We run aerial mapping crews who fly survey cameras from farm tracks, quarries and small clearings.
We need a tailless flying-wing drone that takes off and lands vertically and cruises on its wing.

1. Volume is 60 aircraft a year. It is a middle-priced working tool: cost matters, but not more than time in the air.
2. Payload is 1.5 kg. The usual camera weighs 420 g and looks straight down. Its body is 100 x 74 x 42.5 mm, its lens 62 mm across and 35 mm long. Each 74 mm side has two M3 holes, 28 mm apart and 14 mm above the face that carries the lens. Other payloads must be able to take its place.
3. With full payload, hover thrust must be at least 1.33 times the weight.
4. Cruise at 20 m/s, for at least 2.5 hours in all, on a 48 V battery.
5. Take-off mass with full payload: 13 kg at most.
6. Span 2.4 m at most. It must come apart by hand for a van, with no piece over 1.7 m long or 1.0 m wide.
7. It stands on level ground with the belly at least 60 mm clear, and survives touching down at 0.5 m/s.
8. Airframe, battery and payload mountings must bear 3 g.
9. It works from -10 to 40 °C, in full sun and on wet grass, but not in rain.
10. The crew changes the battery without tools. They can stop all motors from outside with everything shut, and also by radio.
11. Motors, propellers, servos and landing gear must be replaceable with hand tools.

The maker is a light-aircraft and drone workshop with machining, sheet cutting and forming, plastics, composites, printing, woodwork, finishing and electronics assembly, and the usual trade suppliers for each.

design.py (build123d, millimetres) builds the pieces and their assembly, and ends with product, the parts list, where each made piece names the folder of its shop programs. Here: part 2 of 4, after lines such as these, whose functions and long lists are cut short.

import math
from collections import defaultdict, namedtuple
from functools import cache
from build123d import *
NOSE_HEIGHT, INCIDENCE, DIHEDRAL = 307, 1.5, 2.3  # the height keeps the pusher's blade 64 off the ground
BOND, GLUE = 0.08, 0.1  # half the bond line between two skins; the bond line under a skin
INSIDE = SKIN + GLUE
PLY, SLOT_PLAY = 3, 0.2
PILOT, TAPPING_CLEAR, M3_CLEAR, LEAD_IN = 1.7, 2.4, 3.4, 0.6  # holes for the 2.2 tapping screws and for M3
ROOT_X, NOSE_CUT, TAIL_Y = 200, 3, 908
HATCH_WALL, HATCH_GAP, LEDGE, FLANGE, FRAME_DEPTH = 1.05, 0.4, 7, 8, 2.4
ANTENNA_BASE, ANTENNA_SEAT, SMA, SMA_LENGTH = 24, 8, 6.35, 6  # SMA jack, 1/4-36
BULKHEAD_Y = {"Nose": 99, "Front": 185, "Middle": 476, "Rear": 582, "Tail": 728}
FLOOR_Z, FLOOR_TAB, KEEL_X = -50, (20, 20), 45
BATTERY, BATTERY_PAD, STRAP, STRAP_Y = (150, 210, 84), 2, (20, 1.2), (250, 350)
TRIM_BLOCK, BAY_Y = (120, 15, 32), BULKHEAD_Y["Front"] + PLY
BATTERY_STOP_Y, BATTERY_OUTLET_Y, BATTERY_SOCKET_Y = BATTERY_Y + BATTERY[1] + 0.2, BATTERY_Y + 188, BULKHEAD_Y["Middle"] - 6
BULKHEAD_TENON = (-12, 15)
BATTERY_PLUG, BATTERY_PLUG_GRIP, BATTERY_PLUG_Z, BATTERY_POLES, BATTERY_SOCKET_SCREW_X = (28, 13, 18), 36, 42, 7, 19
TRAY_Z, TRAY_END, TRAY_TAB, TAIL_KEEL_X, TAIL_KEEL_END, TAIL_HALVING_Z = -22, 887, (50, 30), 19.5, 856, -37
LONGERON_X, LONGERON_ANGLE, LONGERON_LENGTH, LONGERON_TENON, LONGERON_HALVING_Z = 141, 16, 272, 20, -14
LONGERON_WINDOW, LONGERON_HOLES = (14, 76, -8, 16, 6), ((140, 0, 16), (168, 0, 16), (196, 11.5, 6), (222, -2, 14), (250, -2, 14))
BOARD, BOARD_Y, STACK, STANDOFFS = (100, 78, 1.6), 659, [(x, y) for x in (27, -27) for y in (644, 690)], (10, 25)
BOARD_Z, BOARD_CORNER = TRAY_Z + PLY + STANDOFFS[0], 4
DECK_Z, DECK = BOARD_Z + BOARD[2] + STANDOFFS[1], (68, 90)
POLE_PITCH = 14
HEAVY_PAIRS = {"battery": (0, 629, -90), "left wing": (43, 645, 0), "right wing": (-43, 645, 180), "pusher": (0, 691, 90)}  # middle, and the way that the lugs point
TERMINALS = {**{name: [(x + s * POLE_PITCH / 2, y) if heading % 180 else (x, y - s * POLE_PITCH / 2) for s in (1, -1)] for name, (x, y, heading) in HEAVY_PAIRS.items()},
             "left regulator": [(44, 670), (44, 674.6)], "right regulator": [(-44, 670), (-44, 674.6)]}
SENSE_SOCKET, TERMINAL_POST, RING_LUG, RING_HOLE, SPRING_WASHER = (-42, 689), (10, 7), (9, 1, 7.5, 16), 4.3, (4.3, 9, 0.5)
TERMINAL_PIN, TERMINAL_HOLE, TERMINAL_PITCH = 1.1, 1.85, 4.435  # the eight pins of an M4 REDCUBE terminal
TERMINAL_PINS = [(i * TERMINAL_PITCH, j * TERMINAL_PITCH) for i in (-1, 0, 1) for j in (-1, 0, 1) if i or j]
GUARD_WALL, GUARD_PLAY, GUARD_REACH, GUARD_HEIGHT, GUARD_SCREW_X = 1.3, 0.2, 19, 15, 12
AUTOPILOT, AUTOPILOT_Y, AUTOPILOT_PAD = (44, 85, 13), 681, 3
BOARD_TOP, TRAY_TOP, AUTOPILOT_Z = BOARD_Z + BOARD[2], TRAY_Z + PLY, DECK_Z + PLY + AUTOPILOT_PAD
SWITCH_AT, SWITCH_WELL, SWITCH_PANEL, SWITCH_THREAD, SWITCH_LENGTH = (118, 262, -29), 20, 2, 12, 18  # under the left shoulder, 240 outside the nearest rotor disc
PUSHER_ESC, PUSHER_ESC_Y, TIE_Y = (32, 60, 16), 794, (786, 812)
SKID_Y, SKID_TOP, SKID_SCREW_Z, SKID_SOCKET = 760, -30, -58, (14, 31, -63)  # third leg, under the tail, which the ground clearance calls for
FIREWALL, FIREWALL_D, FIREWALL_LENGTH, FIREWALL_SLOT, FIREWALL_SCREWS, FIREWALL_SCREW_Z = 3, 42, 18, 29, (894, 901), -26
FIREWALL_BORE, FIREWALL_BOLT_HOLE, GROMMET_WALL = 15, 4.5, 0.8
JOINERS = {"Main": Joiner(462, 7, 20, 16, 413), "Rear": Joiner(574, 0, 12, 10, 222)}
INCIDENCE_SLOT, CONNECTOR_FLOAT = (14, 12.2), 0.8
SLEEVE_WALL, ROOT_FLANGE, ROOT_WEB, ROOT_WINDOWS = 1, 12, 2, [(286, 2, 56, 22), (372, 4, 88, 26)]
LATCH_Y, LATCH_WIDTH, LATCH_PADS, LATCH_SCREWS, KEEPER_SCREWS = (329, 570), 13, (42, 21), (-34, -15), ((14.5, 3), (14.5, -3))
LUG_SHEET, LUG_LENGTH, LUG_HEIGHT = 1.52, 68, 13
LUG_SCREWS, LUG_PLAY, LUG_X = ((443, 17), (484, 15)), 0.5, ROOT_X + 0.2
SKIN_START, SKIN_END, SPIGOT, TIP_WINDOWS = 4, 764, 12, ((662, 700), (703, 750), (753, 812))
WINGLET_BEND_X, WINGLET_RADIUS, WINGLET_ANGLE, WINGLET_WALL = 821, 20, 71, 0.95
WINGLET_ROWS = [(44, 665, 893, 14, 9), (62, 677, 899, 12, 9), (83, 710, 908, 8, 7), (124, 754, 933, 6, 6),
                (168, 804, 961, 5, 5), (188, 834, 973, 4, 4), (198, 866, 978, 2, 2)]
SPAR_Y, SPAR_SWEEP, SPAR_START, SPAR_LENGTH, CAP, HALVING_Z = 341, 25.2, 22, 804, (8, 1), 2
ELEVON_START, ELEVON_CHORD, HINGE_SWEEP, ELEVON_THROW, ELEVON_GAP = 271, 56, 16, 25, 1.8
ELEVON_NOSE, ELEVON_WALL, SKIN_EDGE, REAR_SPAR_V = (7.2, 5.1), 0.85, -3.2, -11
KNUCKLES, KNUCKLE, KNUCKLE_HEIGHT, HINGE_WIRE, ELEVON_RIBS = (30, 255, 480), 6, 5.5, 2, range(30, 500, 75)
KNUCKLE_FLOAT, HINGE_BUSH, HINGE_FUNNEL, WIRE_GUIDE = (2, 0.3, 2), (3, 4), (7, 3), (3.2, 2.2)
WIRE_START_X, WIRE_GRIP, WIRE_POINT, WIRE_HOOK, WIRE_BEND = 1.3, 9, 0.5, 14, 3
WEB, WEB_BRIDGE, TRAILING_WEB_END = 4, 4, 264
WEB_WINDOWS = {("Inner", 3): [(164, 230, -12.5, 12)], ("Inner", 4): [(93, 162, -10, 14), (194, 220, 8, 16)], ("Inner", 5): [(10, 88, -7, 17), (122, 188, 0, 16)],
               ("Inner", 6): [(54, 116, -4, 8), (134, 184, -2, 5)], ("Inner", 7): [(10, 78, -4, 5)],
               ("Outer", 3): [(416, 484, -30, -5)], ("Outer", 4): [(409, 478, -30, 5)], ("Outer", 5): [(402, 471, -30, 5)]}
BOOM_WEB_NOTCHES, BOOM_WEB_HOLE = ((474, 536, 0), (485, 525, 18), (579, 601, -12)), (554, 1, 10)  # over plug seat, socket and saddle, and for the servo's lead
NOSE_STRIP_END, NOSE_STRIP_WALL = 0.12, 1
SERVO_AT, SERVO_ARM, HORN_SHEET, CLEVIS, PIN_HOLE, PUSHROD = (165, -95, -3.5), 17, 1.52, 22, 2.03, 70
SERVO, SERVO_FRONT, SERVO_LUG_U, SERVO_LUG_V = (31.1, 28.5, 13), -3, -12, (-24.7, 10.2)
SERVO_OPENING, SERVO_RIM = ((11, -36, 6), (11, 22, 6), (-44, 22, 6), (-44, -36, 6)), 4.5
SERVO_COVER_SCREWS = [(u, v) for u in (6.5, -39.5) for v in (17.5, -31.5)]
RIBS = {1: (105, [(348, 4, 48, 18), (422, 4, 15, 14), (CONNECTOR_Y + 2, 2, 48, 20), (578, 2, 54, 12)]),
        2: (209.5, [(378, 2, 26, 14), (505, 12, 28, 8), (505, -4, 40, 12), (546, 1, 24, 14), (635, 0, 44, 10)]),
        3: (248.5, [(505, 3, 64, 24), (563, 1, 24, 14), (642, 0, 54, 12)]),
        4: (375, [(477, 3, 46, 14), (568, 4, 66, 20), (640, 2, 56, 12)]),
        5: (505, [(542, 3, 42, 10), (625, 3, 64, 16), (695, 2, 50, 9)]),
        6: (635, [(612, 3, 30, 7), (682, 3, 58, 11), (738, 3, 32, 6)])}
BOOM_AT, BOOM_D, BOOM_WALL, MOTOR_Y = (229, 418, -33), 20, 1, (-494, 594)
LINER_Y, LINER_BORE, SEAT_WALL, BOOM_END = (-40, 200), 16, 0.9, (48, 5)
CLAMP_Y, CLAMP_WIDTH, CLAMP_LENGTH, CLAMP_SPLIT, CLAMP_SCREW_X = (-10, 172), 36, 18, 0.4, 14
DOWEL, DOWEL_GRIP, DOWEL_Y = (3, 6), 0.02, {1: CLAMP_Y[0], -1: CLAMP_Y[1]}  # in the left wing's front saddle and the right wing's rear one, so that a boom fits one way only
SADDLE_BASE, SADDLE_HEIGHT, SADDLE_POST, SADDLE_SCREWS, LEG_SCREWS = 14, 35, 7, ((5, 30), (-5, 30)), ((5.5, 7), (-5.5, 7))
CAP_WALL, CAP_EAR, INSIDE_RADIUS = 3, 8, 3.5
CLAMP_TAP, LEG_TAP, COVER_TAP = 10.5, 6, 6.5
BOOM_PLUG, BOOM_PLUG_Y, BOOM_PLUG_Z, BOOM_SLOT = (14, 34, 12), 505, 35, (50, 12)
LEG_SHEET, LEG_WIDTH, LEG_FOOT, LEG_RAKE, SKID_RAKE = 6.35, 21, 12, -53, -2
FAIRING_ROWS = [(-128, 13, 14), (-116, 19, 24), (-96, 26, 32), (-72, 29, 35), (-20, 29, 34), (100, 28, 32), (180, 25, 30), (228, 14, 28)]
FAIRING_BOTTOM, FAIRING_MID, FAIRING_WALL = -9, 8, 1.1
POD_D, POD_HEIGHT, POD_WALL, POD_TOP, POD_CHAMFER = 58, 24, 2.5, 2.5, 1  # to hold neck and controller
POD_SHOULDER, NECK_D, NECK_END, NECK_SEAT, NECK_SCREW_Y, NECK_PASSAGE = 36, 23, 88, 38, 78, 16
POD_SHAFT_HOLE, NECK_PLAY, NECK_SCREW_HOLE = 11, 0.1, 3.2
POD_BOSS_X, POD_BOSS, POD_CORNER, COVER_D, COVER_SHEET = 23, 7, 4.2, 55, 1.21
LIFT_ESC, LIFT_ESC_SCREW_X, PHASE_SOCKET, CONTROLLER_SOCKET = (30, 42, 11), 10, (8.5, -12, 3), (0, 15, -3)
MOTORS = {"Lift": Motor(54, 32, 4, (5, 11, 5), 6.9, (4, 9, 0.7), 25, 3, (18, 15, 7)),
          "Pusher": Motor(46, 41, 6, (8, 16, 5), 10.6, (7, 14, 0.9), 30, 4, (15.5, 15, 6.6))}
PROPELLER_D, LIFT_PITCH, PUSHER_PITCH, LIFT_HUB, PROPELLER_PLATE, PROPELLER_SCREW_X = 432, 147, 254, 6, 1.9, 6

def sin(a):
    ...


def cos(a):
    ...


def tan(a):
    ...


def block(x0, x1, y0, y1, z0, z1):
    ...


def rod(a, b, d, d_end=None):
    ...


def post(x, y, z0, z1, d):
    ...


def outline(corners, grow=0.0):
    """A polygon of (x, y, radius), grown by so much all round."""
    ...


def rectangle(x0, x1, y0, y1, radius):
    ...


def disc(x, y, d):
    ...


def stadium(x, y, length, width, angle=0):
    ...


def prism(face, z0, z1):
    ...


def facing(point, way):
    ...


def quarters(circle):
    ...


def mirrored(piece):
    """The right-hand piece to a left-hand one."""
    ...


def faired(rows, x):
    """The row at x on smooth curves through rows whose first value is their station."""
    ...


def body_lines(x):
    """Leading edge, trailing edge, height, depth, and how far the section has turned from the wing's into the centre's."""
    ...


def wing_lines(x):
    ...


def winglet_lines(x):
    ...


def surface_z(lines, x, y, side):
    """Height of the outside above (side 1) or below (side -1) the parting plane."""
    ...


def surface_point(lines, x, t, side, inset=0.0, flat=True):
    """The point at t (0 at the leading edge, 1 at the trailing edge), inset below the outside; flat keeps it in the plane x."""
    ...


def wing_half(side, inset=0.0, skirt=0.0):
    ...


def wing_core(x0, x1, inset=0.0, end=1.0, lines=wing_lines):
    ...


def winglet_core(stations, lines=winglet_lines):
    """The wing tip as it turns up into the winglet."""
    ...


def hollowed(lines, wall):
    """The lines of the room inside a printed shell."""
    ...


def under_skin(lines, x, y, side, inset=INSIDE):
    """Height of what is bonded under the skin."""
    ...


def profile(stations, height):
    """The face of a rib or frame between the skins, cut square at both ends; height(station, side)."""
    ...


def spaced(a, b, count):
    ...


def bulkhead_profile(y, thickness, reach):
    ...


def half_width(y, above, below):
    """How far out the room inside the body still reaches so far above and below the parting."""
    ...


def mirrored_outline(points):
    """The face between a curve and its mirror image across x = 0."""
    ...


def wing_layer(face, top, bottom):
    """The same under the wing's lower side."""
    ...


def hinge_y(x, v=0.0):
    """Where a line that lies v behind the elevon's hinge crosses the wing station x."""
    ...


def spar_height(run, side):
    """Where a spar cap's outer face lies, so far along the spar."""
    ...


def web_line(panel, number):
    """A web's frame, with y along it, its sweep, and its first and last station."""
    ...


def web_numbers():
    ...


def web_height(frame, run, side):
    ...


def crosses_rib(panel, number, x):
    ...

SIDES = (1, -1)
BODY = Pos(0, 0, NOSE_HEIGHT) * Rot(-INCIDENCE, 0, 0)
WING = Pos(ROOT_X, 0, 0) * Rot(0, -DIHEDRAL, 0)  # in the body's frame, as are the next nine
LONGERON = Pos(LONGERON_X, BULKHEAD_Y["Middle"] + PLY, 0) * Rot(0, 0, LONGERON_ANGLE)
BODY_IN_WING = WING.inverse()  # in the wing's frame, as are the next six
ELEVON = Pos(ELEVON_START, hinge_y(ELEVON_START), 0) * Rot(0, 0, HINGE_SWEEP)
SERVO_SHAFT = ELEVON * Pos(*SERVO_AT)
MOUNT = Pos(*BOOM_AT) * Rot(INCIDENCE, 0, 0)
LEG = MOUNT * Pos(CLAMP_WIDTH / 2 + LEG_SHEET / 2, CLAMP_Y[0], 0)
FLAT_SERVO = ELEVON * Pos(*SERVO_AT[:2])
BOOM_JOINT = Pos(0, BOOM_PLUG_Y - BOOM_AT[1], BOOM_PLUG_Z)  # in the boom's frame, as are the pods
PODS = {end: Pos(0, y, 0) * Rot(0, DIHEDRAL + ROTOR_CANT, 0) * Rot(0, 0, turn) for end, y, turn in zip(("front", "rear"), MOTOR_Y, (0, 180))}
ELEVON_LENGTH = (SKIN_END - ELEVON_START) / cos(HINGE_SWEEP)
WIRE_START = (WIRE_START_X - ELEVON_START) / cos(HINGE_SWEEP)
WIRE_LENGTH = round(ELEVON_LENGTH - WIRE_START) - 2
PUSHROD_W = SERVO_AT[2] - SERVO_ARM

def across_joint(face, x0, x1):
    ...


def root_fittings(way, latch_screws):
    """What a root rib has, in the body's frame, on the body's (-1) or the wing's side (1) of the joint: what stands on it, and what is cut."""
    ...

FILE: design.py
def lug_profile():
    joiner, half = JOINERS["Main"], LUG_LENGTH / 2
    top = surface_z(body_lines, ROOT_X, joiner.y, 1)
    return [(joiner.y - half, top + 2, 0), (joiner.y - 10, top + LUG_HEIGHT + 2, 9), (joiner.y + half, top - 3, 0), (joiner.y + 16, joiner.z - 16, 6), (joiner.y - 16, joiner.z - 16, 6)]


@cache
def make_lug():
    """For a parachute harness or a sling: it hangs on the main joiner, and two screws hold it upright on the body rib."""
    joiner = JOINERS["Main"]
    with BuildPart() as part:
        with BuildSketch(Plane.YZ):
            add(outline(lug_profile()))
            add([disc(joiner.y, joiner.z, joiner.d + 0.3), disc(joiner.y - 9, lug_profile()[1][1] - 9, 6), *(disc(y, z, TAPPING_CLEAR) for y, z in LUG_SCREWS)], mode=Mode.SUBTRACT)
        extrude(amount=LUG_SHEET / 2, both=True)
    return part.part


@cache
def make_left_root_rib():
    """Closes the wing's root and takes up the dihedral"""
    added, cut = root_fittings(1, KEEPER_SCREWS)
    pin, (length, height) = JOINERS["Rear"], INCIDENCE_SLOT
    slot, lug = lambda more: stadium(pin.y, pin.z, length + 2 * more, height + 2 * more), lambda more: outline(lug_profile(), LUG_PLAY + more)
    added.append(across_joint(slot(3), ROOT_X + 1, pin.reach + 2))
    cut += [across_joint(slot(0), ROOT_X - 3, pin.reach), across_joint(lug(0), ROOT_X - 3, LUG_X + LUG_SHEET + 0.2)]
    cut += [across_joint(disc(y, z, 5.5), ROOT_X - 3, ROOT_X + 6) for y, z in LUG_SCREWS]
    lead_ins = [Solid.make_loft([Plane.YZ.location * Pos(0, 0, x) * face(more).outer_wire() for x, more in ((ROOT_X, 1), (ROOT_X + 1, 0))], ruled=True) for face in (slot, lug)]
    along_hinge = lambda u0, u1, d: ELEVON * rod((WIRE_START + u0, 0, 0), (WIRE_START + u1, 0, 0), d)
    hook, groove = hinge_y(WIRE_START_X), HINGE_WIRE / 2 + 0.1
    with BuildPart() as part:
        add(wing_core(-2, SKIN_START - 0.12))
        add(wing_core(SKIN_START - 1, SKIN_START + SPIGOT, INSIDE, 0.92))
        add(wing_core(SKIN_START + 0.4, SKIN_START + SPIGOT + 1, 0, 0.8, hollowed(wing_lines, 2)), mode=Mode.SUBTRACT)
        add(BODY_IN_WING * block(ROOT_X - 10, ROOT_X + 0.12, 200, 700, -40, 40), mode=Mode.SUBTRACT)
        add([BODY_IN_WING * solid for solid in added])
        add(along_hinge(1, WIRE_GRIP + 7, 11))
        add([BODY_IN_WING * solid for solid in cut], mode=Mode.SUBTRACT)
        add([BODY_IN_WING * solid for solid in lead_ins], mode=Mode.SUBTRACT)
        add([along_hinge(-5, WIRE_GRIP, 8), along_hinge(0, 30, WIRE_GUIDE[0] + 0.1)], mode=Mode.SUBTRACT)  # with the wing off, pliers draw the hinge wire here
        add(across_joint(stadium(hook - WIRE_HOOK / 2 - 1, 0, WIRE_HOOK + 4, 2 * groove), -3, WIRE_START_X + groove), mode=Mode.SUBTRACT)
    return part.part


def make_right_root_rib():
    return mirrored(make_left_root_rib())


# ---------------------------------------------------------------- wing shells, sintered nylon
def behind_hinge(v0, v1):
    return ELEVON * block(-400, 700, v0, v1, -60, 60)


def between_stations(x0, x1):
    return block(x0, x1, 200, 1000, -60, 60)


@cache
def make_left_winglet():
    """With the last 60 of the wing."""
    length = WINGLET_ROWS[-1][0]
    with BuildPart() as part:
        add(winglet_core(spaced(0.12, length, 24)))
        add(wing_core(SKIN_END - SPIGOT, SKIN_END + 1, INSIDE, 0.9) & behind_hinge(-300, REAR_SPAR_V - 0.3))
        add(winglet_core(spaced(3, length - 8, 24), hollowed(winglet_lines, WINGLET_WALL)), mode=Mode.SUBTRACT)
        add([wing_core(SKIN_END - SPIGOT - 1, SKIN_END + 6, 0, 0.9, hollowed(wing_lines, 3)) & block(0, 900, y0, y1, -20, 20) for y0, y1 in TIP_WINDOWS], mode=Mode.SUBTRACT)
    return part.part


def make_right_winglet():
    return mirrored(make_left_winglet())


@cache
def nose_strip(x0, x1):
    """Inside the leading edge: both skins lap on it"""
    def section(x):
        curve = lambda inset, steps: [surface_point(wing_lines, x, NOSE_STRIP_END * abs(k) / 6, 1 if k >= 0 else -1, inset) for k in steps]
        outer, inner = curve(INSIDE, range(6, -7, -1)), curve(INSIDE + NOSE_STRIP_WALL, (-6, -5, -4, 0, 4, 5, 6))
        outer[6], inner[3] = Vector(x, outer[6].Y, 0), Vector(x, inner[3].Y + 0.5, 0)
        return Wire([Edge.make_spline(outer, parameters=list(range(13))), Edge.make_line(outer[-1], inner[0]),
                     Edge.make_spline(inner, parameters=[0, 1, 2, 6, 10, 11, 12]), Edge.make_line(inner[-1], outer[0])])
    with BuildPart() as part:
        add(Solid.make_loft([section(x0 + GLUE), section(x1 - GLUE)], ruled=True))
    return part.part


def make_left_inner_nose_strip():
    return nose_strip(SKIN_START + SPIGOT, RIBS[4][0])


def make_left_outer_nose_strip():
    return nose_strip(RIBS[4][0], SKIN_END - SPIGOT)


def make_right_inner_nose_strip():
    return mirrored(make_left_inner_nose_strip())


def make_right_outer_nose_strip():
    return mirrored(make_left_outer_nose_strip())


def elevon_nose(less=0.0):
    radius = lambda u: ELEVON_NOSE[0] + (ELEVON_NOSE[1] - ELEVON_NOSE[0]) * u / ELEVON_LENGTH - less
    return ELEVON * rod((-8, 0, 0), (ELEVON_LENGTH + 8, 0, 0), 2 * radius(-8), 2 * radius(ELEVON_LENGTH + 8))


def knuckle_slots():
    return [(u - KNUCKLE / 2 - play, u + KNUCKLE / 2 + play) for u, play in zip(KNUCKLES, KNUCKLE_FLOAT)]


def hinge_bore(d):
    return ELEVON * rod((-10, 0, 0), (ELEVON_LENGTH + 10, 0, 0), d)


@cache
def make_left_elevon():
    start, end, horn = ELEVON_START + ELEVON_GAP, SKIN_END - ELEVON_GAP, SERVO_AT[0]
    slots, (bush, seat), (mouth, funnel) = knuckle_slots(), HINGE_BUSH, HINGE_FUNNEL
    with BuildPart() as room:
        add(wing_core(start - 9, end + 9, ELEVON_WALL, 0.9) & behind_hinge(1, 90))
        add(elevon_nose(ELEVON_WALL))
        add(between_stations(start + 1.2, end - 1.2), mode=Mode.INTERSECT)
        add([ELEVON * block(u0 - seat - funnel, u1 + seat + 1, -9, 6.5, -9, 9) for u0, u1 in slots], mode=Mode.SUBTRACT)
        add([ELEVON * block(u - 0.45, u + 0.45, 14, 90, -9, 9) for u in ELEVON_RIBS], mode=Mode.SUBTRACT)
        add(ELEVON * block(horn - 2.5, horn + 2.5, 5, 27, -9, 1), mode=Mode.SUBTRACT)
    with BuildPart() as part:
        add(wing_core(start - 9, end + 9) & behind_hinge(0, 90))
        add(elevon_nose())
        add(between_stations(start, end), mode=Mode.INTERSECT)
        add(room.part, mode=Mode.SUBTRACT)
        add([ELEVON * block(u0, u1, -9, 4.5, -9, 9) for u0, u1 in slots], mode=Mode.SUBTRACT)
        add(ELEVON * block(horn - HORN_SHEET / 2 - 0.05, horn + HORN_SHEET / 2 + 0.05, 6.9, 25.1, -12, -0.5), mode=Mode.SUBTRACT)
        add([hinge_bore(HINGE_WIRE + 0.5), *(ELEVON * rod((u0 - seat, 0, 0), (u1 + seat, 0, 0), bush + 0.1) for u0, u1 in slots)], mode=Mode.SUBTRACT)
        add([ELEVON * rod((u0 - seat - funnel - 0.1, 0, 0), (u0 - seat - 0.5, 0, 0), mouth, HINGE_WIRE) for u0, _ in slots], mode=Mode.SUBTRACT)  # they catch the wire's point
        add([rod((x - 3, hinge_y(x, 9), 0), (x + 3, hinge_y(x, 9), 0), 5) for x in (start, end)], mode=Mode.SUBTRACT)  # the powder leaves here
    return part.part


def make_right_elevon():
    return mirrored(make_left_elevon())


@cache
def make_hinge_lug():
    """Pushed through the rear spar from ahead; the hinge wire comes along x, through a funnel into its bush"""
    bush, seat = HINGE_BUSH
    with BuildPart() as part:
        with BuildSketch(Plane.YZ):
            Circle(KNUCKLE_HEIGHT / 2)
            Rectangle(-REAR_SPAR_V, KNUCKLE_HEIGHT, align=(Align.MAX, Align.CENTER))
            Circle(HINGE_WIRE / 2 + 0.15, mode=Mode.SUBTRACT)
        extrude(amount=KNUCKLE / 2, both=True)
        chamfer(edges().filter_by(GeomType.CIRCLE).group_by(SortBy.RADIUS)[0].sort_by(Axis.X)[0], LEAD_IN)
        with BuildSketch(Plane.YZ.offset(KNUCKLE / 2)):
            Circle(bush / 2 + 0.05)
        extrude(amount=-seat, mode=Mode.SUBTRACT)
        with BuildSketch(Plane.XZ.offset(-REAR_SPAR_V)):
            RectangleRounded(KNUCKLE + 10, KNUCKLE_HEIGHT + 4, 2)
        extrude(amount=2)
    return part.part


def servo_seat(u, v):
    """Height of the flat under a screw of the servo cover."""
    p = (FLAT_SERVO * Pos(u, v)).position
    return surface_z(wing_lines, p.X, p.Y, -1) - 0.35


@cache
def make_left_servo_frame():
    with BuildPart() as part:
        add(wing_layer(FLAT_SERVO * outline(SERVO_OPENING, 6), INSIDE, FRAME_DEPTH))
        add(wing_layer(FLAT_SERVO * outline(SERVO_OPENING, 1), 1.6, SERVO_RIM))
        add(FLAT_SERVO * prism(outline(SERVO_OPENING, -4), -30, 0), mode=Mode.SUBTRACT)
        add([FLAT_SERVO * post(u, v, servo_seat(u, v) + 0.9, servo_seat(u, v) + 7.5, 6) for u, v in SERVO_COVER_SCREWS])
        add(FLAT_SERVO * prism(outline(SERVO_OPENING), -30, -2) - wing_half(-1, HATCH_WALL + 0.05, 6), mode=Mode.SUBTRACT)
        add([FLAT_SERVO * post(u, v, -30, 0, PILOT) for u, v in SERVO_COVER_SCREWS], mode=Mode.SUBTRACT)
    return part.part


def make_right_servo_frame():
    return mirrored(make_left_servo_frame())


@cache
def make_left_servo_cover():
    """Carries the servo on two posts"""
    with BuildPart() as part:
        add(wing_layer(FLAT_SERVO * outline(SERVO_OPENING, -0.3), 0, HATCH_WALL))
        posts = [SERVO_SHAFT * block(SERVO_LUG_U - 8, SERVO_LUG_U, v - 3, v + 3, -15, 5) for v in SERVO_LUG_V]
        add(wing_half(-1, 0.5, 6) & Compound(posts))
        add([FLAT_SERVO * post(u, v, servo_seat(u, v), servo_seat(u, v) + 0.9, 6) for u, v in SERVO_COVER_SCREWS])
        add([FLAT_SERVO * post(u, v, -30, 0, TAPPING_CLEAR) for u, v in SERVO_COVER_SCREWS], mode=Mode.SUBTRACT)
        add([SERVO_SHAFT * rod((SERVO_LUG_U - 9, v, 0), (SERVO_LUG_U + 1, v, 0), PILOT) for v in SERVO_LUG_V], mode=Mode.SUBTRACT)
        add(FLAT_SERVO * prism(stadium(0, 0, 28, 3.6, 90), -30, -5), mode=Mode.SUBTRACT)
    return part.part


def make_right_servo_cover():
    return mirrored(make_left_servo_cover())


def fairing_body(wall, y0, y1):
    def section(y):
        half, top = faired(FAIRING_ROWS, y)
        full = lambda f: math.copysign(abs(f) ** 0.75, f)
        reach = lambda a: top - wall - FAIRING_MID if sin(a) > 0 else FAIRING_MID - FAIRING_BOTTOM - wall
        return Wire([Edge.make_spline([Vector((half - wall) * full(cos(a)), y, FAIRING_MID + reach(a) * full(sin(a))) for a in range(-75, 285, 30)], periodic=True, parameters=list(range(13)))])
    return Solid.make_loft([MOUNT * section(y) for y in spaced(y0, y1, 26)])


@cache
def make_left_fairing():
    """Bonded under the wing; boom, caps and leg come through its underside."""
    y0, y1, slot = FAIRING_ROWS[0][0], FAIRING_ROWS[-1][0], BOOM_D / 2 + 0.3
    with BuildPart() as part:
        add(fairing_body(0, y0, y1))
        add(fairing_body(FAIRING_WALL, y0 + 3, y1 - 2), mode=Mode.SUBTRACT)
        add(wing_core(BOOM_AT[0] - 45, BOOM_AT[0] + 45, -0.06), mode=Mode.SUBTRACT)
        add([MOUNT * rod((0, y0 - 1, 0), (0, y1 + 1, 0), 2 * slot), MOUNT * block(-slot, slot, y0 - 1, y1 + 1, -20, 0)], mode=Mode.SUBTRACT)
        add([MOUNT * block(-CLAMP_WIDTH / 2 - 0.5, CLAMP_WIDTH / 2 + 0.5, y - CLAMP_LENGTH / 2 - 0.5, y + CLAMP_LENGTH / 2 + 0.5, -20, 6) for y in CLAMP_Y], mode=Mode.SUBTRACT)
        add(MOUNT * block(0, CLAMP_WIDTH / 2 + LEG_SHEET + 0.5, CLAMP_Y[0] - LEG_WIDTH / 2 - 0.5, CLAMP_Y[0] + LEG_WIDTH / 2 + 0.5, -20, 4), mode=Mode.SUBTRACT)
        add([LEG * rod((0, y, z), (20, y, z), 6.5) for y, z in LEG_SCREWS], mode=Mode.SUBTRACT)  # the way to the leg's screws
    return part.part


def make_right_fairing():
    return mirrored(make_left_fairing())


@cache
def make_plug_seat():
    """Bonded in the boom's slot: it keeps the leads off the carbon, and holds the plug up, which mates as the boom goes into its saddles"""
    (width, length, height), (slot, across) = BOOM_PLUG, BOOM_SLOT
    floor, top, y = BOOM_PLUG_Z - height, BOOM_PLUG_Z - 5, BOOM_JOINT.position.Y
    with BuildPart() as part:
        rims = [Pos(0, y, z) * rectangle(-width / 2 - 1.1, width / 2 + 1.1, -reach, reach, 1.5).outer_wire() for z, reach in ((4, slot / 2 + 3), (top, length / 2 + 1.5))]
        add(Solid.make_loft(rims, ruled=True))
        add(rod((0, y - slot, 0), (0, y + slot, 0), BOOM_D + 0.1), mode=Mode.SUBTRACT)
        add(along_boom(BOOM_D + 1, LINER_BORE, *LINER_Y) & boom_slot(-0.1))
        add(prism(stadium(0, y, slot - 2 * SEAT_WALL - 0.2, across - 2 * SEAT_WALL - 0.2, 90), 0, BOOM_D / 2 + 2), mode=Mode.SUBTRACT)
        add([block(-width / 2 + 1, width / 2 - 1, y - length / 2 + 1, y + length / 2 - 1, BOOM_D / 2 + 1, top), block(-width / 2 - 0.1, width / 2 + 0.1, y - length / 2 - 0.1, y + length / 2 + 0.1, floor, top)], mode=Mode.SUBTRACT)
    return part.part


@cache
def make_boom_end():
    """Bonded in the tube, in the pod's frame: it keeps the leads off the carbon's edge, and its bridge keeps them off the cross bolt"""
    (length, bridge), outside = BOOM_END, BOOM_D - 2 * BOOM_WALL - 0.1
    with BuildPart() as part:
        add(rod((0, NECK_SEAT, 0), (0, NECK_SEAT + length, 0), outside))
        chamfer(edges().group_by(Axis.Y)[-1], 0.3)
        add(rod((0, NECK_SEAT, 0), (0, NECK_SEAT + length, 0), LINER_BORE), mode=Mode.SUBTRACT)
        add(rod((-LINER_BORE / 2 - 0.4, NECK_SCREW_Y, 0), (LINER_BORE / 2 + 0.4, NECK_SCREW_Y, 0), bridge))
        add(rod((-BOOM_D, NECK_SCREW_Y, 0), (BOOM_D, NECK_SCREW_Y, 0), NECK_SCREW_HOLE), mode=Mode.SUBTRACT)
    return part.part


# ---------------------------------------------------------------- on the power board, sintered nylon
def guard_outline():
    half = TERMINAL_POST[0] / 2 + GUARD_PLAY + GUARD_WALL
    return rectangle(-half, GUARD_REACH, -POLE_PITCH / 2 - half, POLE_PITCH / 2 + half, 1.5)


@cache
def make_terminal_guard():
    """Slips over a pair of terminals: a wall parts plus from minus, and each lug lies along x in a channel, in which it can't turn."""
    (side, height), barrel = TERMINAL_POST, RING_LUG[2]
    well, channel, floor = side + 2 * GUARD_PLAY, barrel + 2 * GUARD_PLAY, height - 0.1
    with BuildPart() as part:
        extrude(guard_outline(), amount=GUARD_HEIGHT)
        add(block(well / 2 + GUARD_WALL, GUARD_REACH, -20, 20, 0, floor - GUARD_WALL), mode=Mode.SUBTRACT)
        with BuildSketch():
            with GridLocations(0, POLE_PITCH, 1, 2):
                Rectangle(well, well)
        extrude(amount=GUARD_HEIGHT, mode=Mode.SUBTRACT)
        with BuildSketch(Plane.XY.offset(floor)):
            with GridLocations(0, POLE_PITCH, 1, 2):
                Rectangle(GUARD_REACH, channel, align=(Align.MIN, Align.CENTER))
            with Locations((GUARD_SCREW_X, 0)):
                Circle(PILOT / 2)
        extrude(amount=GUARD_HEIGHT, mode=Mode.SUBTRACT)
    return part.part


@cache
def make_terminal_cap():
    """Roofs the lugs and their screws; two spigots locate it in the guard's wells."""
    with BuildPart() as part:
        extrude(guard_outline(), amount=GUARD_WALL)
        with BuildSketch():
            with GridLocations(0, POLE_PITCH, 1, 2):
                RectangleRounded(TERMINAL_POST[0], TERMINAL_POST[0], 1)
        extrude(amount=-1.2)
        chamfer(edges().group_by(Axis.Z)[0], 0.4)
        add(post(GUARD_SCREW_X, 0, 0, GUARD_WALL, TAPPING_CLEAR), mode=Mode.SUBTRACT)
    return part.part


# ---------------------------------------------------------------- frames, ribs and trays, laser-cut plywood
def bulkhead(name, reach, windows, tenons=()):
    y = BULKHEAD_Y[name]
    with BuildPart() as part:
        with BuildSketch(Plane.XZ.offset(-y)):
            add([bulkhead_profile(y, PLY, reach), *tenons])
            add(windows, mode=Mode.SUBTRACT)
        extrude(amount=PLY, dir=(0, 1, 0))
    return part.part


def mortises(tab, z):
    x, width = tab
    return [rectangle(s * x - width / 2 - SLOT_PLAY / 2, s * x + width / 2 + SLOT_PLAY / 2, z, z + PLY + SLOT_PLAY, 0) for s in SIDES]


def crossing(width, sweep=SPAR_SWEEP):
    """Length of the slot in plywood that a thing of this width needs where it crosses at a slant."""
    return width / cos(sweep) + PLY * tan(sweep) + SLOT_PLAY


def longeron_run(y):
    return (y - LONGERON.position.Y) / cos(LONGERON_ANGLE)


def longeron_slots(name, z0, z1):
    x, half = (LONGERON * Pos(0, longeron_run(BULKHEAD_Y[name] + PLY / 2))).position.X, crossing(PLY, LONGERON_ANGLE) / 2
    return [rectangle(s * x - half, s * x + half, z0, z1, 0) for s in SIDES]


def make_nose_bulkhead():
    """Ties the main hatch's front striker to the belly."""
    return bulkhead("Nose", 92, [stadium(0, 0, 124, 44)])


def make_front_bulkhead():
    """The battery's front stop, cut down under the main hatch."""
    windows = [disc(s * x, 0, d) for s in SIDES for x, d in ((90, 34), (122, 14))]
    return bulkhead("Front", 138, [rectangle(-114, 114, 25, 90, 4), stadium(0, -24, 110, 24), *windows, *mortises(FLOOR_TAB, FLOOR_Z)])


def make_middle_bulkhead():
    """Behind the main joiner; it carries the battery's socket, and its tenons hang the battery bay on the body ribs."""
    tenons = [rectangle(ROOT_X - 20, ROOT_X - 0.2, *BULKHEAD_TENON, 0), rectangle(0.2 - ROOT_X, 20 - ROOT_X, *BULKHEAD_TENON, 0)]
    windows = [disc(s * x, 0, d) for s in SIDES for x, d in ((92, 54), (166, 20))]
    windows += longeron_slots("Middle", -(LONGERON_TENON + SLOT_PLAY) / 2, (LONGERON_TENON + SLOT_PLAY) / 2)
    socket = [Pos(0, BATTERY_PLUG_Z) * Rectangle(BATTERY_PLUG[0] + 0.4, BATTERY_PLUG[1] + 0.4).face(), *(disc(s * BATTERY_SOCKET_SCREW_X, BATTERY_PLUG_Z, 2.9) for s in SIDES)]
    return bulkhead("Middle", ROOT_X - 16, [rectangle(-52, 52, -36, 20, 14), *windows, *socket, *mortises(FLOOR_TAB, FLOOR_Z)], tenons)


def make_rear_bulkhead():
    windows = [outline([(s * 68, -9, 9), (s * 111, -9, 0), (s * 111, 17, 0), (s * 68, 17, 9)]) for s in SIDES] + longeron_slots("Rear", LONGERON_HALVING_Z, 90)
    return bulkhead("Rear", ROOT_X - 16, [rectangle(-46, 46, -8, 40, 14), disc(0, -43, 26), *windows, *mortises(TRAY_TAB, TRAY_Z)])


def make_tail_bulkhead():
    """Under the tray, ahead of the skid; halved into the tail keels."""
    slots = [rectangle(s * TAIL_KEEL_X - (PLY + SLOT_PLAY) / 2, s * TAIL_KEEL_X + (PLY + SLOT_PLAY) / 2, -90, TAIL_HALVING_Z, 0) for s in SIDES]
    return bulkhead("Tail", half_width(BULKHEAD_Y["Tail"] + PLY, 0, 2 - TRAY_Z), [rectangle(-90, 90, TRAY_Z, 90, 0), disc(0, -39, 22), *slots])


@cache
def make_tail_keel():
    """Between tray and belly, which it makes a box that carries the skid and the pusher."""
    belly = lambda y, side: TRAY_Z if side > 0 else under_skin(body_lines, TAIL_KEEL_X + PLY / 2, y, -1, INSIDE - 0.03)
    y = BULKHEAD_Y["Tail"]
    with BuildPart() as part:
        with BuildSketch(Plane.YZ):
            add(profile(spaced(BULKHEAD_Y["Rear"] + PLY, TAIL_KEEL_END, 12), belly))
            add(rectangle(y - SLOT_PLAY / 2, y + PLY + SLOT_PLAY / 2, TAIL_HALVING_Z, 0, 0), mode=Mode.SUBTRACT)
            add([disc(at_y, (TRAY_Z + belly(at_y, -1)) / 2, round((TRAY_Z - belly(at_y, -1)) / 2)) for at_y in range(610, 710, 32)], mode=Mode.SUBTRACT)
        extrude(amount=PLY / 2, both=True)
    return part.part

@cache
def make_longeron():
    """Carries the tail across the camera bay: it is tenoned in the middle bulkhead, hangs on the rear joiner's sleeve, and stands on the tray."""
    def height(run, side):
        edges = [(LONGERON * Pos(s * PLY / 2, run)).position for s in SIDES]
        return side * min(side * under_skin(body_lines, p.X, p.Y, side) for p in edges)
    shoulder, joiner = PLY / 2 * tan(LONGERON_ANGLE), JOINERS["Rear"]
    halving, half, sleeve = longeron_run(BULKHEAD_Y["Rear"] + PLY / 2), crossing(PLY, LONGERON_ANGLE) / 2, joiner.d + 2 * SLEEVE_WALL + 0.1
    with BuildPart() as part:
        with BuildSketch(Plane.YZ):
            add(profile(spaced(shoulder, LONGERON_LENGTH, 14), height))
            add(rectangle(-PLY, 2, -LONGERON_TENON / 2, LONGERON_TENON / 2, 0))
            add([rectangle(halving - half, halving + half, -90, LONGERON_HALVING_Z, 0), rectangle(halving, LONGERON_LENGTH + 1, -90, TRAY_TOP, 0)], mode=Mode.SUBTRACT)
            add(stadium(longeron_run(joiner.y), joiner.z, crossing(sleeve, LONGERON_ANGLE) - SLOT_PLAY, sleeve), mode=Mode.SUBTRACT)
            add([rectangle(*LONGERON_WINDOW), *(disc(*hole) for hole in LONGERON_HOLES)], mode=Mode.SUBTRACT)
        extrude(amount=PLY / 2, both=True)
    return part.part


def make_battery_floor():
    front, rear, (tab_x, tab) = BAY_Y, BULKHEAD_Y["Middle"], FLOOR_TAB
    half = BATTERY[0] / 2
    edge = [(half - 7, front, 0), (half + 6, STRAP_Y[0] - 16, 20), (half + 6, STRAP_Y[1] + 25, 20), (half - 2, rear, 0)]
    with BuildPart() as part:
        with BuildSketch(Plane.XY.offset(FLOOR_Z)):
            add(outline(edge + [(-x, y, r) for x, y, r in edge[::-1]]))
            with Locations(*[(s * tab_x, y) for s in SIDES for y in (front, rear)]):
                Rectangle(tab, 2 * PLY)
            with Locations(*[(s * (half + 0.7), y) for s in SIDES for y in STRAP_Y]):
                RectangleRounded(3, STRAP[0] + 2, 1, mode=Mode.SUBTRACT)
            with Locations(*[(s * KEEL_X, BATTERY_STOP_Y + 10) for s in SIDES]):
                Rectangle(PLY + SLOT_PLAY, 20 + SLOT_PLAY, mode=Mode.SUBTRACT)
            with Locations((0, STRAP_Y[0] - 35), (0, sum(STRAP_Y) / 2), (0, STRAP_Y[1] + 50)):
                RectangleRounded(66, 38, 12, mode=Mode.SUBTRACT)
        extrude(amount=PLY)
    return part.part


@cache
def make_keel():
    """Under the battery floor; its horn is the battery's rear stop."""
    stop = BATTERY_STOP_Y
    belly = lambda y, side: FLOOR_Z if side > 0 else under_skin(body_lines, KEEL_X + PLY / 2, y, -1, INSIDE - 0.05)
    with BuildPart() as part:
        with BuildSketch(Plane.YZ):
            add(profile(spaced(BAY_Y, BULKHEAD_Y["Middle"], 10), belly))
            add(outline([(stop, FLOOR_Z - 2, 0), (stop + 20, FLOOR_Z - 2, 0), (stop + 20, FLOOR_Z + 8, 0), (stop + 8, FLOOR_Z + 24, 3), (stop, FLOOR_Z + 24, 3)]))
            with Locations(*[(y, FLOOR_Z) for y in STRAP_Y]):
                Rectangle(STRAP[0] + 2, 4, mode=Mode.SUBTRACT)
        extrude(amount=PLY / 2, both=True)
    return part.part


def make_avionics_tray():
    """Its edges follow the belly and are bonded to it."""
    front, (tab_x, tab) = BULKHEAD_Y["Rear"] + PLY, TRAY_TAB
    with BuildPart() as part:
        with BuildSketch(Plane.XY.offset(TRAY_Z)):
            add(mirrored_outline([(half_width(y, 0, -TRAY_Z), y) for y in spaced(front, TRAY_END, 14)]))
            with Locations(*[(s * tab_x, front) for s in SIDES]):
                Rectangle(tab, 2 * PLY)
            with Locations(*STACK):
                Circle(M3_CLEAR / 2, mode=Mode.SUBTRACT)
            with Locations(*[(s * (PUSHER_ESC[0] / 2 + 0.5), y) for s in SIDES for y in TIE_Y]):
                RectangleRounded(3, 6, 1, mode=Mode.SUBTRACT)
            add([stadium(0, 610, 34, 28, 90), stadium(0, 667, 48, 28, 90), stadium(0, PUSHER_ESC_Y + 5, 18, 14, 90), stadium(0, 842, 24, 18, 90)], mode=Mode.SUBTRACT)
        extrude(amount=PLY)
    return part.part


def make_autopilot_deck():
    with BuildPart() as part:
        with BuildSketch(Plane.XY.offset(DECK_Z)):
            with Locations((0, AUTOPILOT_Y)):
                RectangleRounded(*DECK, 6)
                SlotOverall(56, 20, rotation=90, mode=Mode.SUBTRACT)
            with Locations(*STACK):
                Circle(M3_CLEAR / 2, mode=Mode.SUBTRACT)
        extrude(amount=PLY)
    return part.part


@cache
def make_main_spar():
    """The web between the carbon caps, halved into the ribs."""
    start, end = SPAR_START, SPAR_START + SPAR_LENGTH
    height = lambda run, side: spar_height(run, side) - side * CAP[1]
    stations = [x / cos(SPAR_SWEEP) for x, _ in RIBS.values()]
    with BuildPart() as part:
        with BuildSketch(Plane.YZ):
            add(outline([(run, height(run, side), 0) for run, side in ((start, -1), (end, -1), (end, 1), (start, 1))]))
            with Locations(*[(run, HALVING_Z) for run in stations]):
                Rectangle(crossing(PLY), 40, align=(Align.CENTER, Align.MIN), mode=Mode.SUBTRACT)
            for a, b in zip(stations[2:], stations[3:] + [end]):
                for run in spaced(a, b, 4)[1:-1]:
                    add(disc(run, (height(run, 1) + height(run, -1)) / 2, round((height(run, 1) - height(run, -1)) / 2)), mode=Mode.SUBTRACT)
        extrude(amount=PLY / 2, both=True)
    return part.part


@cache
def make_rear_spar():
    """From the root rib to the winglet; it carries the elevon."""
    start, end = ((x - ELEVON_START) / cos(HINGE_SWEEP) + REAR_SPAR_V * tan(HINGE_SWEEP) for x in (SKIN_START + SPIGOT + 1, SKIN_END - 0.5))

    def height(u, side):
        p = (ELEVON * Pos(u, REAR_SPAR_V + PLY)).position
        return under_skin(wing_lines, p.X, p.Y, side, INSIDE - 0.05)
    with BuildPart() as part:
        with BuildSketch(Plane.YZ):
            add(profile(spaced(start, end, 6), height))
            with Locations(*[(u, 0) for u in KNUCKLES]):
                Rectangle(KNUCKLE + SLOT_PLAY, KNUCKLE_HEIGHT + SLOT_PLAY, mode=Mode.SUBTRACT)
        extrude(amount=PLY / 2, both=True)
    return part.part


@cache
def make_stub_rib():
    """Closes the wing beside the elevon."""
    front = hinge_y(ELEVON_START, REAR_SPAR_V + PLY) + 0.05
    with BuildPart() as part:
        with BuildSketch(Plane.YZ):
            add(profile(spaced(front, front + 50, 4), lambda y, side: under_skin(wing_lines, ELEVON_START - PLY, y, side)))
            guide = WIRE_GUIDE[0] + 0.1
            add(stadium(hinge_y(ELEVON_START - PLY / 2), 0, guide / cos(HINGE_SWEEP) + PLY * tan(HINGE_SWEEP), guide), mode=Mode.SUBTRACT)
        extrude(amount=PLY / 2, both=True)
    return part.part


@cache
def rib(number):
    x, windows = RIBS[number]
    front = max(surface_point(wing_lines, x + PLY / 2, NOSE_STRIP_END, side, INSIDE + NOSE_STRIP_WALL).Y for side in SIDES) + 0.05
    rear, spar = hinge_y(x - PLY / 2, REAR_SPAR_V) - 0.05, SPAR_Y + x * tan(SPAR_SWEEP)
    height = lambda y, side: side * min(side * under_skin(wing_lines, x + s * PLY / 2, y, side) for s in SIDES)
    run = x / cos(SPAR_SWEEP)
    with BuildPart() as part:
        with BuildSketch(Plane.YZ):
            add(profile([front + (rear - front) * f ** 1.7 for f in spaced(0, 1, 18)], height))
            add([stadium(*window) for window in windows], mode=Mode.SUBTRACT)
            add(rectangle(spar - crossing(PLY) / 2, spar + crossing(PLY) / 2, -40, HALVING_Z, 0), mode=Mode.SUBTRACT)
            for side in SIDES:
                seat = spar_height(run, side) - side * (CAP[1] + 0.15)
                add(rectangle(spar - crossing(CAP[0]) / 2, spar + crossing(CAP[0]) / 2, seat, seat + side * 9, 0), mode=Mode.SUBTRACT)
            for frame, sweep, _, _ in (web_line(*web) for web in web_numbers() if crosses_rib(*web, x)):
                y, half = (frame * Pos(0, x / cos(sweep))).position.Y, crossing(WEB, sweep) / 2
                add(rectangle(y - half, y + half, -40, web_height(frame, x / cos(sweep), -1) + WEB_BRIDGE + SLOT_PLAY, 0), mode=Mode.SUBTRACT)
            for joiner in JOINERS.values():
                if ROOT_X + x < joiner.reach:
                    add(disc(joiner.y, joiner.z / cos(DIHEDRAL) - x * tan(DIHEDRAL), joiner.d + 2 * SLEEVE_WALL + 0.2), mode=Mode.SUBTRACT)
            if abs(x - BOOM_AT[0]) < CLAMP_WIDTH:
                holes = [(MOUNT * Pos(0, clamp + y, z)).position for clamp in CLAMP_Y for y, z in SADDLE_SCREWS]
                add([disc(p.Y, p.Z, M3_CLEAR) for p in holes], mode=Mode.SUBTRACT)
        extrude(amount=PLY / 2, both=True)
    return part.part


def make_rib_1():
    return rib(1)


def make_rib_2():
    return rib(2)


def make_rib_3():
    return rib(3)


def make_rib_4():
    return rib(4)


def make_rib_5():
    return rib(5)


def make_rib_6():
    return rib(6)


# ---------------------------------------------------------------- laser-cut aluminium and foam, sawn wire, circuit board
def leg(top, shank, foot_z, rake, holes):
    """A flat leg in the plane x = 0; below its shank it tapers, and its edges are rounded, which spares drag."""
    half, waist = LEG_WIDTH / 2, top - shank
    rims = [Pos(0, 0, z) * stadium(0, y, width, LEG_SHEET, 90).outer_wire() for z, y, width in ((foot_z, rake, LEG_FOOT), (waist, 0, LEG_WIDTH - 1))]
    with BuildPart() as part:
        with BuildSketch(Plane.YZ):
            add(outline([(-half, top, 1.5), (-half, waist, 0), (half, waist, 0), (half, top, 1.5)]))
            with Locations(*holes):
                Circle(M3_CLEAR / 2, mode=Mode.SUBTRACT)
        extrude(amount=LEG_SHEET / 2, both=True)
        add(Solid.make_loft(rims, ruled=True))
    return part.part


@cache
def make_leg():
    """Its foot stands 18 degrees ahead of the centre of gravity."""
    heel = (BODY * WING * LEG * Pos(-LEG_SHEET / 2, LEG_RAKE, 0)).position.Z
    return leg(LEG_SCREWS[0][1] + 5.5, 24, -round(heel / cos(DIHEDRAL), 2), LEG_RAKE, LEG_SCREWS)


def make_tail_skid():
    heel = (BODY * Pos(0, SKID_Y + SKID_RAKE + LEG_FOOT / 2, 0)).position.Z
    return leg(SKID_TOP, SKID_TOP - SKID_SOCKET[2], -round(heel / cos(INCIDENCE), 2), SKID_RAKE, [(0, SKID_SCREW_Z)])


@cache
def make_horn():
    with BuildPart() as part:
        with BuildSketch(Plane.YZ):
            add(outline([(7, -0.5, 0), (7, -7, 0), (-6.5, PUSHROD_W - 4, 3), (4, PUSHROD_W - 4, 3), (25, -6, 0), (25, -0.5, 0)]))
            with Locations((0, PUSHROD_W)):
                Circle(PIN_HOLE / 2, mode=Mode.SUBTRACT)
        extrude(amount=HORN_SHEET / 2, both=True)
    return part.part


@cache
def make_pod_cover():
    """Closes the pod from below, and is the speed controller's heat sink"""
    with BuildPart() as part:
        with BuildSketch():
            Circle(COVER_D / 2 - 0.15)
            with Locations((POD_BOSS_X, 0), (-POD_BOSS_X, 0), (LIFT_ESC_SCREW_X, 0), (-LIFT_ESC_SCREW_X, 0)):
                Circle(1.45, mode=Mode.SUBTRACT)
            with GridLocations(38, 22, 2, 2):
                Circle(2.5, mode=Mode.SUBTRACT)
        extrude(amount=COVER_SHEET)
    return part.part


@cache
def make_propeller_plate():
    with BuildPart() as part:
        with BuildSketch():
            Circle(10.5)
            Circle(2.1, mode=Mode.SUBTRACT)
            with Locations((PROPELLER_SCREW_X, 0), (-PROPELLER_SCREW_X, 0)):
                Circle(1.6, mode=Mode.SUBTRACT)
        extrude(amount=PROPELLER_PLATE)
    return part.part


def pad(width, length, thickness, window):
    with BuildPart() as part:
        with BuildSketch():
            RectangleRounded(width, length, 5)
            RectangleRounded(*window, 5, mode=Mode.SUBTRACT)
        extrude(amount=thickness)
    return part.part


@cache
def make_web(panel, number):
    """Extruded polystyrene foam, bonded to both skins with epoxy; the ribs drop into its slots"""
    frame, sweep, start, end = web_line(panel, number)
    run, half = lambda x: x / cos(sweep), (PLY / cos(sweep) + WEB * tan(sweep) + SLOT_PLAY) / 2
    with BuildPart() as part:
        with BuildSketch(Plane.YZ):
            add(outline([(run(x), web_height(frame, run(x), side), 0) for x, side in ((start, -1), (end, -1), (end, 1), (start, 1))]))
            for x in (x for x, _ in RIBS.values() if crosses_rib(panel, number, x)):
                add(rectangle(run(x) - half, run(x) + half, web_height(frame, run(x), -1) + WEB_BRIDGE, 40, 0), mode=Mode.SUBTRACT)
            for x0, x1, z0, z1 in WEB_WINDOWS.get((panel, number), ()):
                add(rectangle(run(x0), run(x1), z0, z1, 3), mode=Mode.SUBTRACT)
        extrude(amount=WEB / 2, both=True)
    return part.part


@cache
def make_boom_web():
    """The same foam, between the ribs of the hard point, from spar to spar"""
    inner, outer = BOOM_AT[0] - WEB / 2, BOOM_AT[0] + WEB / 2
    front, rear = SPAR_Y + outer * tan(SPAR_SWEEP) + CAP[0] / 2 / cos(SPAR_SWEEP) + 0.5, hinge_y(inner, REAR_SPAR_V) - 0.5
    with BuildPart() as part:
        with BuildSketch(Plane.YZ):
            add(profile(spaced(front, rear, 8), lambda y, side: under_skin(wing_lines, outer, y, side, INSIDE + 0.05)))
            add([disc(*BOOM_WEB_HOLE), *(rectangle(y0, y1, -40, z, 1) for y0, y1, z in BOOM_WEB_NOTCHES)], mode=Mode.SUBTRACT)
        extrude(amount=WEB / 2, both=True)
    return part.part


def make_battery_pad():
    return pad(BATTERY[0] - 6, BATTERY[1] + TRIM_BLOCK[1] - 6, BATTERY_PAD, (70, 160))


def make_trim_block():
    """Sets the balance, and takes up the tolerance of the battery's length"""
    width, thickness, height = TRIM_BLOCK
    with BuildPart() as part:
        with BuildSketch(Plane.XZ):
            RectangleRounded(width, height, 5)
        extrude(amount=thickness)
    return part.part


def make_autopilot_pad():
    return pad(AUTOPILOT[0] - 2, AUTOPILOT[1] - 2, AUTOPILOT_PAD, (20, 56))


@cache
def make_hinge_wire():
    """Goes in from the root, point first; its hook lies in a groove of the root rib, where the body rib shuts it in"""
    with BuildPart() as part:
        with BuildLine(Plane.YZ) as path:
            FilletPolyline((-WIRE_HOOK * cos(HINGE_SWEEP), -WIRE_HOOK * sin(HINGE_SWEEP)), (0, 0), (0, WIRE_LENGTH), radius=WIRE_BEND)
        with BuildSketch(Plane.XY.offset(WIRE_LENGTH)):
            Circle(HINGE_WIRE / 2)
        sweep(path=path.wire())
        chamfer([face.edge() for face in faces().filter_by(GeomType.PLANE)], WIRE_POINT)
    return part.part


def make_power_board():
    """Shares the battery out to both wings, the pusher and the regulators, and measures its volts and amperes"""
    with BuildPart() as part:
        with BuildSketch():
            RectangleRounded(*BOARD[:2], BOARD_CORNER)
            with Locations(*[(x, y - BOARD_Y) for x, y in STACK]):
                Circle(1.6, mode=Mode.SUBTRACT)
            with Locations(*[(x + dx, y + dy - BOARD_Y) for name in HEAVY_PAIRS for x, y in TERMINALS[name] for dx, dy in TERMINAL_PINS]):
                Circle(TERMINAL_HOLE / 2, mode=Mode.SUBTRACT)
            with Locations(*[(x, y - BOARD_Y) for name in HEAVY_PAIRS for x, y in TERMINALS[name]]):
                Circle(RING_HOLE / 2, mode=Mode.SUBTRACT)
        extrude(amount=BOARD[2])
    return part.part


# ---------------------------------------------------------------- milled aluminium
def tapped(mouth, way, d, pitch, depth):
    """A blind tapped hole, drilled three pitches deeper."""
    core, place = d - pitch, facing(mouth, way)
    drilled = depth + 3 * pitch
    return place * post(0, 0, -1, depth, d).fuse(post(0, 0, 0, drilled, core), Solid.make_cone(core / 2, 0, core / 2 / tan(59), Plane.XY.offset(drilled)))


def saddle_profile():
    half, inner = CLAMP_WIDTH / 2, CLAMP_WIDTH / 2 - SADDLE_POST
    right = [(half, CLAMP_SPLIT, 0), (half, SADDLE_HEIGHT, 1.5), (inner, SADDLE_HEIGHT, 1.5), (inner, SADDLE_BASE, INSIDE_RADIUS)]
    return (outline(right + [(-x, z, r) for x, z, r in right[::-1]]) - disc(0, 0, BOOM_D)).face()


@cache
def make_boom_saddle():
    """The hard point: bolted between two ribs"""
    with BuildPart() as part:
        with BuildSketch(Plane.XZ):
            add(saddle_profile())
        extrude(amount=CLAMP_LENGTH / 2, both=True)
        add([tapped((s * CLAMP_SCREW_X, 0, CLAMP_SPLIT), (0, 0, 1), 3, 0.5, CLAMP_TAP) for s in SIDES], mode=Mode.SUBTRACT)
        add([tapped((s * CLAMP_WIDTH / 2, y, z), (-s, 0, 0), 3, 0.5, LEG_TAP) for s in SIDES for y, z in LEG_SCREWS], mode=Mode.SUBTRACT)
        add([rod((-CLAMP_WIDTH, y, z), (CLAMP_WIDTH, y, z), 3) for y, z in SADDLE_SCREWS], mode=Mode.SUBTRACT)
        add(post(0, 0, 0, SADDLE_BASE, DOWEL[0] - DOWEL_GRIP), mode=Mode.SUBTRACT)
    return part.part


def cap_profile():
    half, low = CLAMP_WIDTH / 2, -BOOM_D / 2 - CAP_WALL
    right = [(half, -CLAMP_SPLIT, 0), (half, -CAP_EAR, 1), (9.2, -CAP_EAR, INSIDE_RADIUS), (6, low, 5)]
    return (outline(right + [(-x, z, r) for x, z, r in right[::-1]]) - disc(0, 0, BOOM_D)).face()


@cache
def make_boom_cap():
    with BuildPart() as part:
        with BuildSketch(Plane.XZ):
            add(cap_profile())
        extrude(amount=CLAMP_LENGTH / 2, both=True)
        add([post(s * CLAMP_SCREW_X, 0, -20, 0, M3_CLEAR) for s in SIDES], mode=Mode.SUBTRACT)
    return part.part


def lead_notch(less=0.0):
    """Open to the rim on the left, so that the motor's leads are laid in from the side, with their plug on."""
    radius, length, width = MOTORS["Pusher"].vent
    return rectangle(radius - width / 2 + less, FIREWALL_D / 2 + width, less - length / 2, length / 2 - less, width / 2 - less)


def firewall_vent():
    """For cooling air, on the right."""
    radius, length, width = MOTORS["Pusher"].vent
    return stadium(-radius, 0, length, width, 90)


def make_firewall():
    """Comes out of the tail with the motor; its two lugs are its spigot, and the lower one takes the screws."""
    with BuildPart() as part:
        with BuildSketch():
            Circle(FIREWALL_D / 2)
        extrude(amount=-FIREWALL_LENGTH)
        with BuildSketch(Plane.XY.offset(-FIREWALL)):
            Rectangle(2 * FIREWALL_D, FIREWALL_SLOT)
        extrude(amount=-FIREWALL_LENGTH, mode=Mode.SUBTRACT)
        with BuildSketch():
            Circle(FIREWALL_BORE / 2)
            with Locations(*quarters(MOTORS["Pusher"].circle)):
                Circle(FIREWALL_BOLT_HOLE / 2)
            add([lead_notch(), firewall_vent()])
        extrude(amount=-FIREWALL, mode=Mode.SUBTRACT)
        add([rod((0, 0, y - TAIL_Y), (0, FIREWALL_D, y - TAIL_Y), 3) for y in FIREWALL_SCREWS], mode=Mode.SUBTRACT)
    return part.part


def pod_profile():
    radius, half, lean = POD_D / 2, POD_HEIGHT / 2, 49
    flank = (radius * cos(lean), radius * sin(lean))
    waist = POD_SHOULDER - 3
    with BuildSketch() as sketch:
        with BuildLine():
            ThreePointArc((-flank[0], flank[1]), (0, -radius), flank)
            Polyline(flank, (half, waist), (half, POD_SHOULDER), (-half, POD_SHOULDER), (-half, waist), (-flank[0], flank[1]))
        make_face()
        fillet(vertices().filter_by_position(Axis.Y, waist - 1, waist + 1), 7)
    return sketch.face()


def pod_pocket():
    with BuildSketch() as sketch:
        Circle(POD_D / 2 - POD_WALL)
        add([stadium(s * (POD_BOSS_X + 10), 0, 20 + POD_BOSS, POD_BOSS) for s in SIDES], mode=Mode.SUBTRACT)
        offset(amount=-POD_CORNER)
        offset(amount=POD_CORNER)
    return sketch.face()


@cache
def make_motor_pod():
    """Carries a lift motor above and its controller inside; the neck takes the boom."""
    top, motor = POD_HEIGHT / 2, MOTORS["Lift"]
    with BuildPart() as part:
        extrude(pod_profile(), amount=top, both=True)
        chamfer([e for e in part.edges().group_by(Axis.Z)[-1] if e.center().Y < POD_SHOULDER - 0.1], POD_CHAMFER)
        add(rod((0, POD_SHOULDER, 0), (0, NECK_END, 0), NECK_D))
        add([prism(pod_pocket(), -top, top - POD_TOP), post(0, 0, -top, COVER_SHEET - top, COVER_D)], mode=Mode.SUBTRACT)
        add([rod((0, NECK_SEAT, 0), (0, NECK_END, 0), BOOM_D + NECK_PLAY), rod((0, 20, 0), (0, NECK_END, 0), NECK_PASSAGE)], mode=Mode.SUBTRACT)
        add(rod((0, NECK_END - 0.5, 0), (0, NECK_END, 0), BOOM_D + NECK_PLAY, BOOM_D + NECK_PLAY + 1), mode=Mode.SUBTRACT)
        add([tapped((s * POD_BOSS_X, 0, COVER_SHEET - top), (0, 0, 1), 2.5, 0.45, COVER_TAP) for s in SIDES], mode=Mode.SUBTRACT)
        add(rod((-NECK_D, NECK_SCREW_Y, 0), (NECK_D, NECK_SCREW_Y, 0), NECK_SCREW_HOLE), mode=Mode.SUBTRACT)
        with BuildSketch(Plane.XY.offset(top)):
            Circle(POD_SHAFT_HOLE / 2)
            with Locations(*quarters(motor.circle)):
                Circle(M3_CLEAR / 2)
            with Locations((0, -motor.vent[0]), (0, motor.vent[0])):
                SlotOverall(*motor.vent[1:])  # phase leads, and cooling air drawn up by the motor
        extrude(amount=-POD_TOP, mode=Mode.SUBTRACT)
    return part.part


# ---------------------------------------------------------------- standard parts
STANDING = (Align.CENTER, Align.CENTER, Align.MIN)
PITCHES = {2: 0.4, 2.5: 0.45, 3: 0.5, 4: 0.7, SMA: 0.706, 8: 1.25, SWITCH_THREAD: 0.75}
CAP_HEADS, BUTTON_HEADS = {2.5: (4.5, 2), 3: (5.5, 2.5), 4: (7, 3)}, {2.5: (4.7, 1.4, 1.5), 3: (5.7, 1.65, 2)}
LOCK_NUTS, WASHER_M3 = {2.5: (5, 2, 2.75), 3: (5.5, 2.4, 4), 8: (13, 6.8, 9.2)}, (3.2, 7, 0.5)


def hexagon(across, z0, z1):
    return prism(Face(Wire.make_polygon([(across / 2 / cos(30) * cos(a), across / 2 / cos(30) * sin(a)) for a in range(0, 360, 60)])), z0, z1)


def tube(outside, bore, z0, z1):
    return prism(Face(Wire.make_circle(outside / 2), [Wire.make_circle(bore / 2)]), z0, z1)


def united(solids, cuts=()):
    with BuildPart() as part:
        add(solids)
        if cuts:
            add(cuts, mode=Mode.SUBTRACT)
    return part.part


@cache
def make_cap_screw(d, length):  # ISO 4762
    head, key = CAP_HEADS[d]
    return united([post(0, 0, -length, 0, d), post(0, 0, 0, d, head)], [hexagon(key, 0.45 * d, d)])


@cache
def make_button_screw(d, length):  # ISO 7380
    head, height, key = BUTTON_HEADS[d]
    return united([post(0, 0, -length, 0, d), post(0, 0, 0, 0.4, head), rod((0, 0, 0.4), (0, 0, height), head, 0.55 * head)], [hexagon(key, 0.4, height)])


@cache
def make_tapping_screw():  # 2.2 x 6.5
    shank = [rod((0, 0, -6.5), (0, 0, -4.74), 0.4, 2.2), post(0, 0, -4.74, 0, 2.2)]
    head = [post(0, 0, 0, 1.06, 4.2), rod((0, 0, 1.06), (0, 0, 1.83), 4.2, 2.8)]
    return united(shank + head, [block(-1.1, 1.1, -0.25, 0.25, 0.9, 2), block(-0.25, 0.25, -1.1, 1.1, 0.9, 2)])


@cache
def make_lock_nut(d):  # ISO 10511
    across, flats, height = LOCK_NUTS[d]
    return united([hexagon(across, 0, flats), rod((0, 0, flats), (0, 0, height), 0.94 * across, 0.8 * across)], [post(0, 0, 0, height, d)])


@cache
def make_nut():  # ISO 4032 M2
    return united([hexagon(4, 0, 1.6)], [post(0, 0, 0, 1.6, 2)])


@cache
def make_ring(bore, outside, z0, z1):
    """Washers, inserts and the rings of ball bearings."""
    return united([tube(outside, bore, z0, z1)])


@cache
def make_pin(d, z0, z1):
    return united([post(0, 0, z0, z1, d)])


@cache
def make_standoff(length, stud):  # M3, 5.5 across the flats
    if not stud:
        return united([hexagon(5.5, 0, length)], [post(0, 0, 0, length, 3)])
    return united([hexagon(5.5, 0, length), post(0, 0, -stud, 0, 3)], [post(0, 0, length - 8, length, 3)])


# ---------------------------------------------------------------- carbon tube and strip, bought cut to length
BOOM_ENDS = (MOTOR_Y[0] + NECK_SEAT, MOTOR_Y[1] - NECK_SEAT)
SLEEVE_START = ROOT_X + 3


def boom_slot(grow=0.0):
    """Where the leads enter from above"""
    return prism(stadium(0, BOOM_PLUG_Y - BOOM_AT[1], *(size + 2 * grow for size in BOOM_SLOT), 90), 0, BOOM_D)


def along_boom(outside, bore, y0, y1):
    return Rot(-90, 0, 0) * tube(outside, bore, y0, y1)


def boom_tube(side):
    """Drilled in one jig, so that the dowel sets its length and the lean of both rotors."""
    pins = [pod * rod((-BOOM_D, NECK_SCREW_Y, 0), (BOOM_D, NECK_SCREW_Y, 0), NECK_SCREW_HOLE) for pod in PODS.values()]
    return united([along_boom(BOOM_D, BOOM_D - 2 * BOOM_WALL, *BOOM_ENDS)], [*pins, boom_slot(), post(0, DOWEL_Y[side], 0, BOOM_D, DOWEL[0] + 0.05)])


def make_left_boom():
    return boom_tube(1)


def make_right_boom():
    return mirrored(boom_tube(-1))


@cache
def make_boom_liner():
    """Doubles the wall under both clamps and round the slot"""
    return united([along_boom(BOOM_D - 2 * BOOM_WALL - 0.1, LINER_BORE, *LINER_Y)], [boom_slot(), *(post(0, y, 0, BOOM_D, DOWEL[0] + 0.2) for y in CLAMP_Y)])
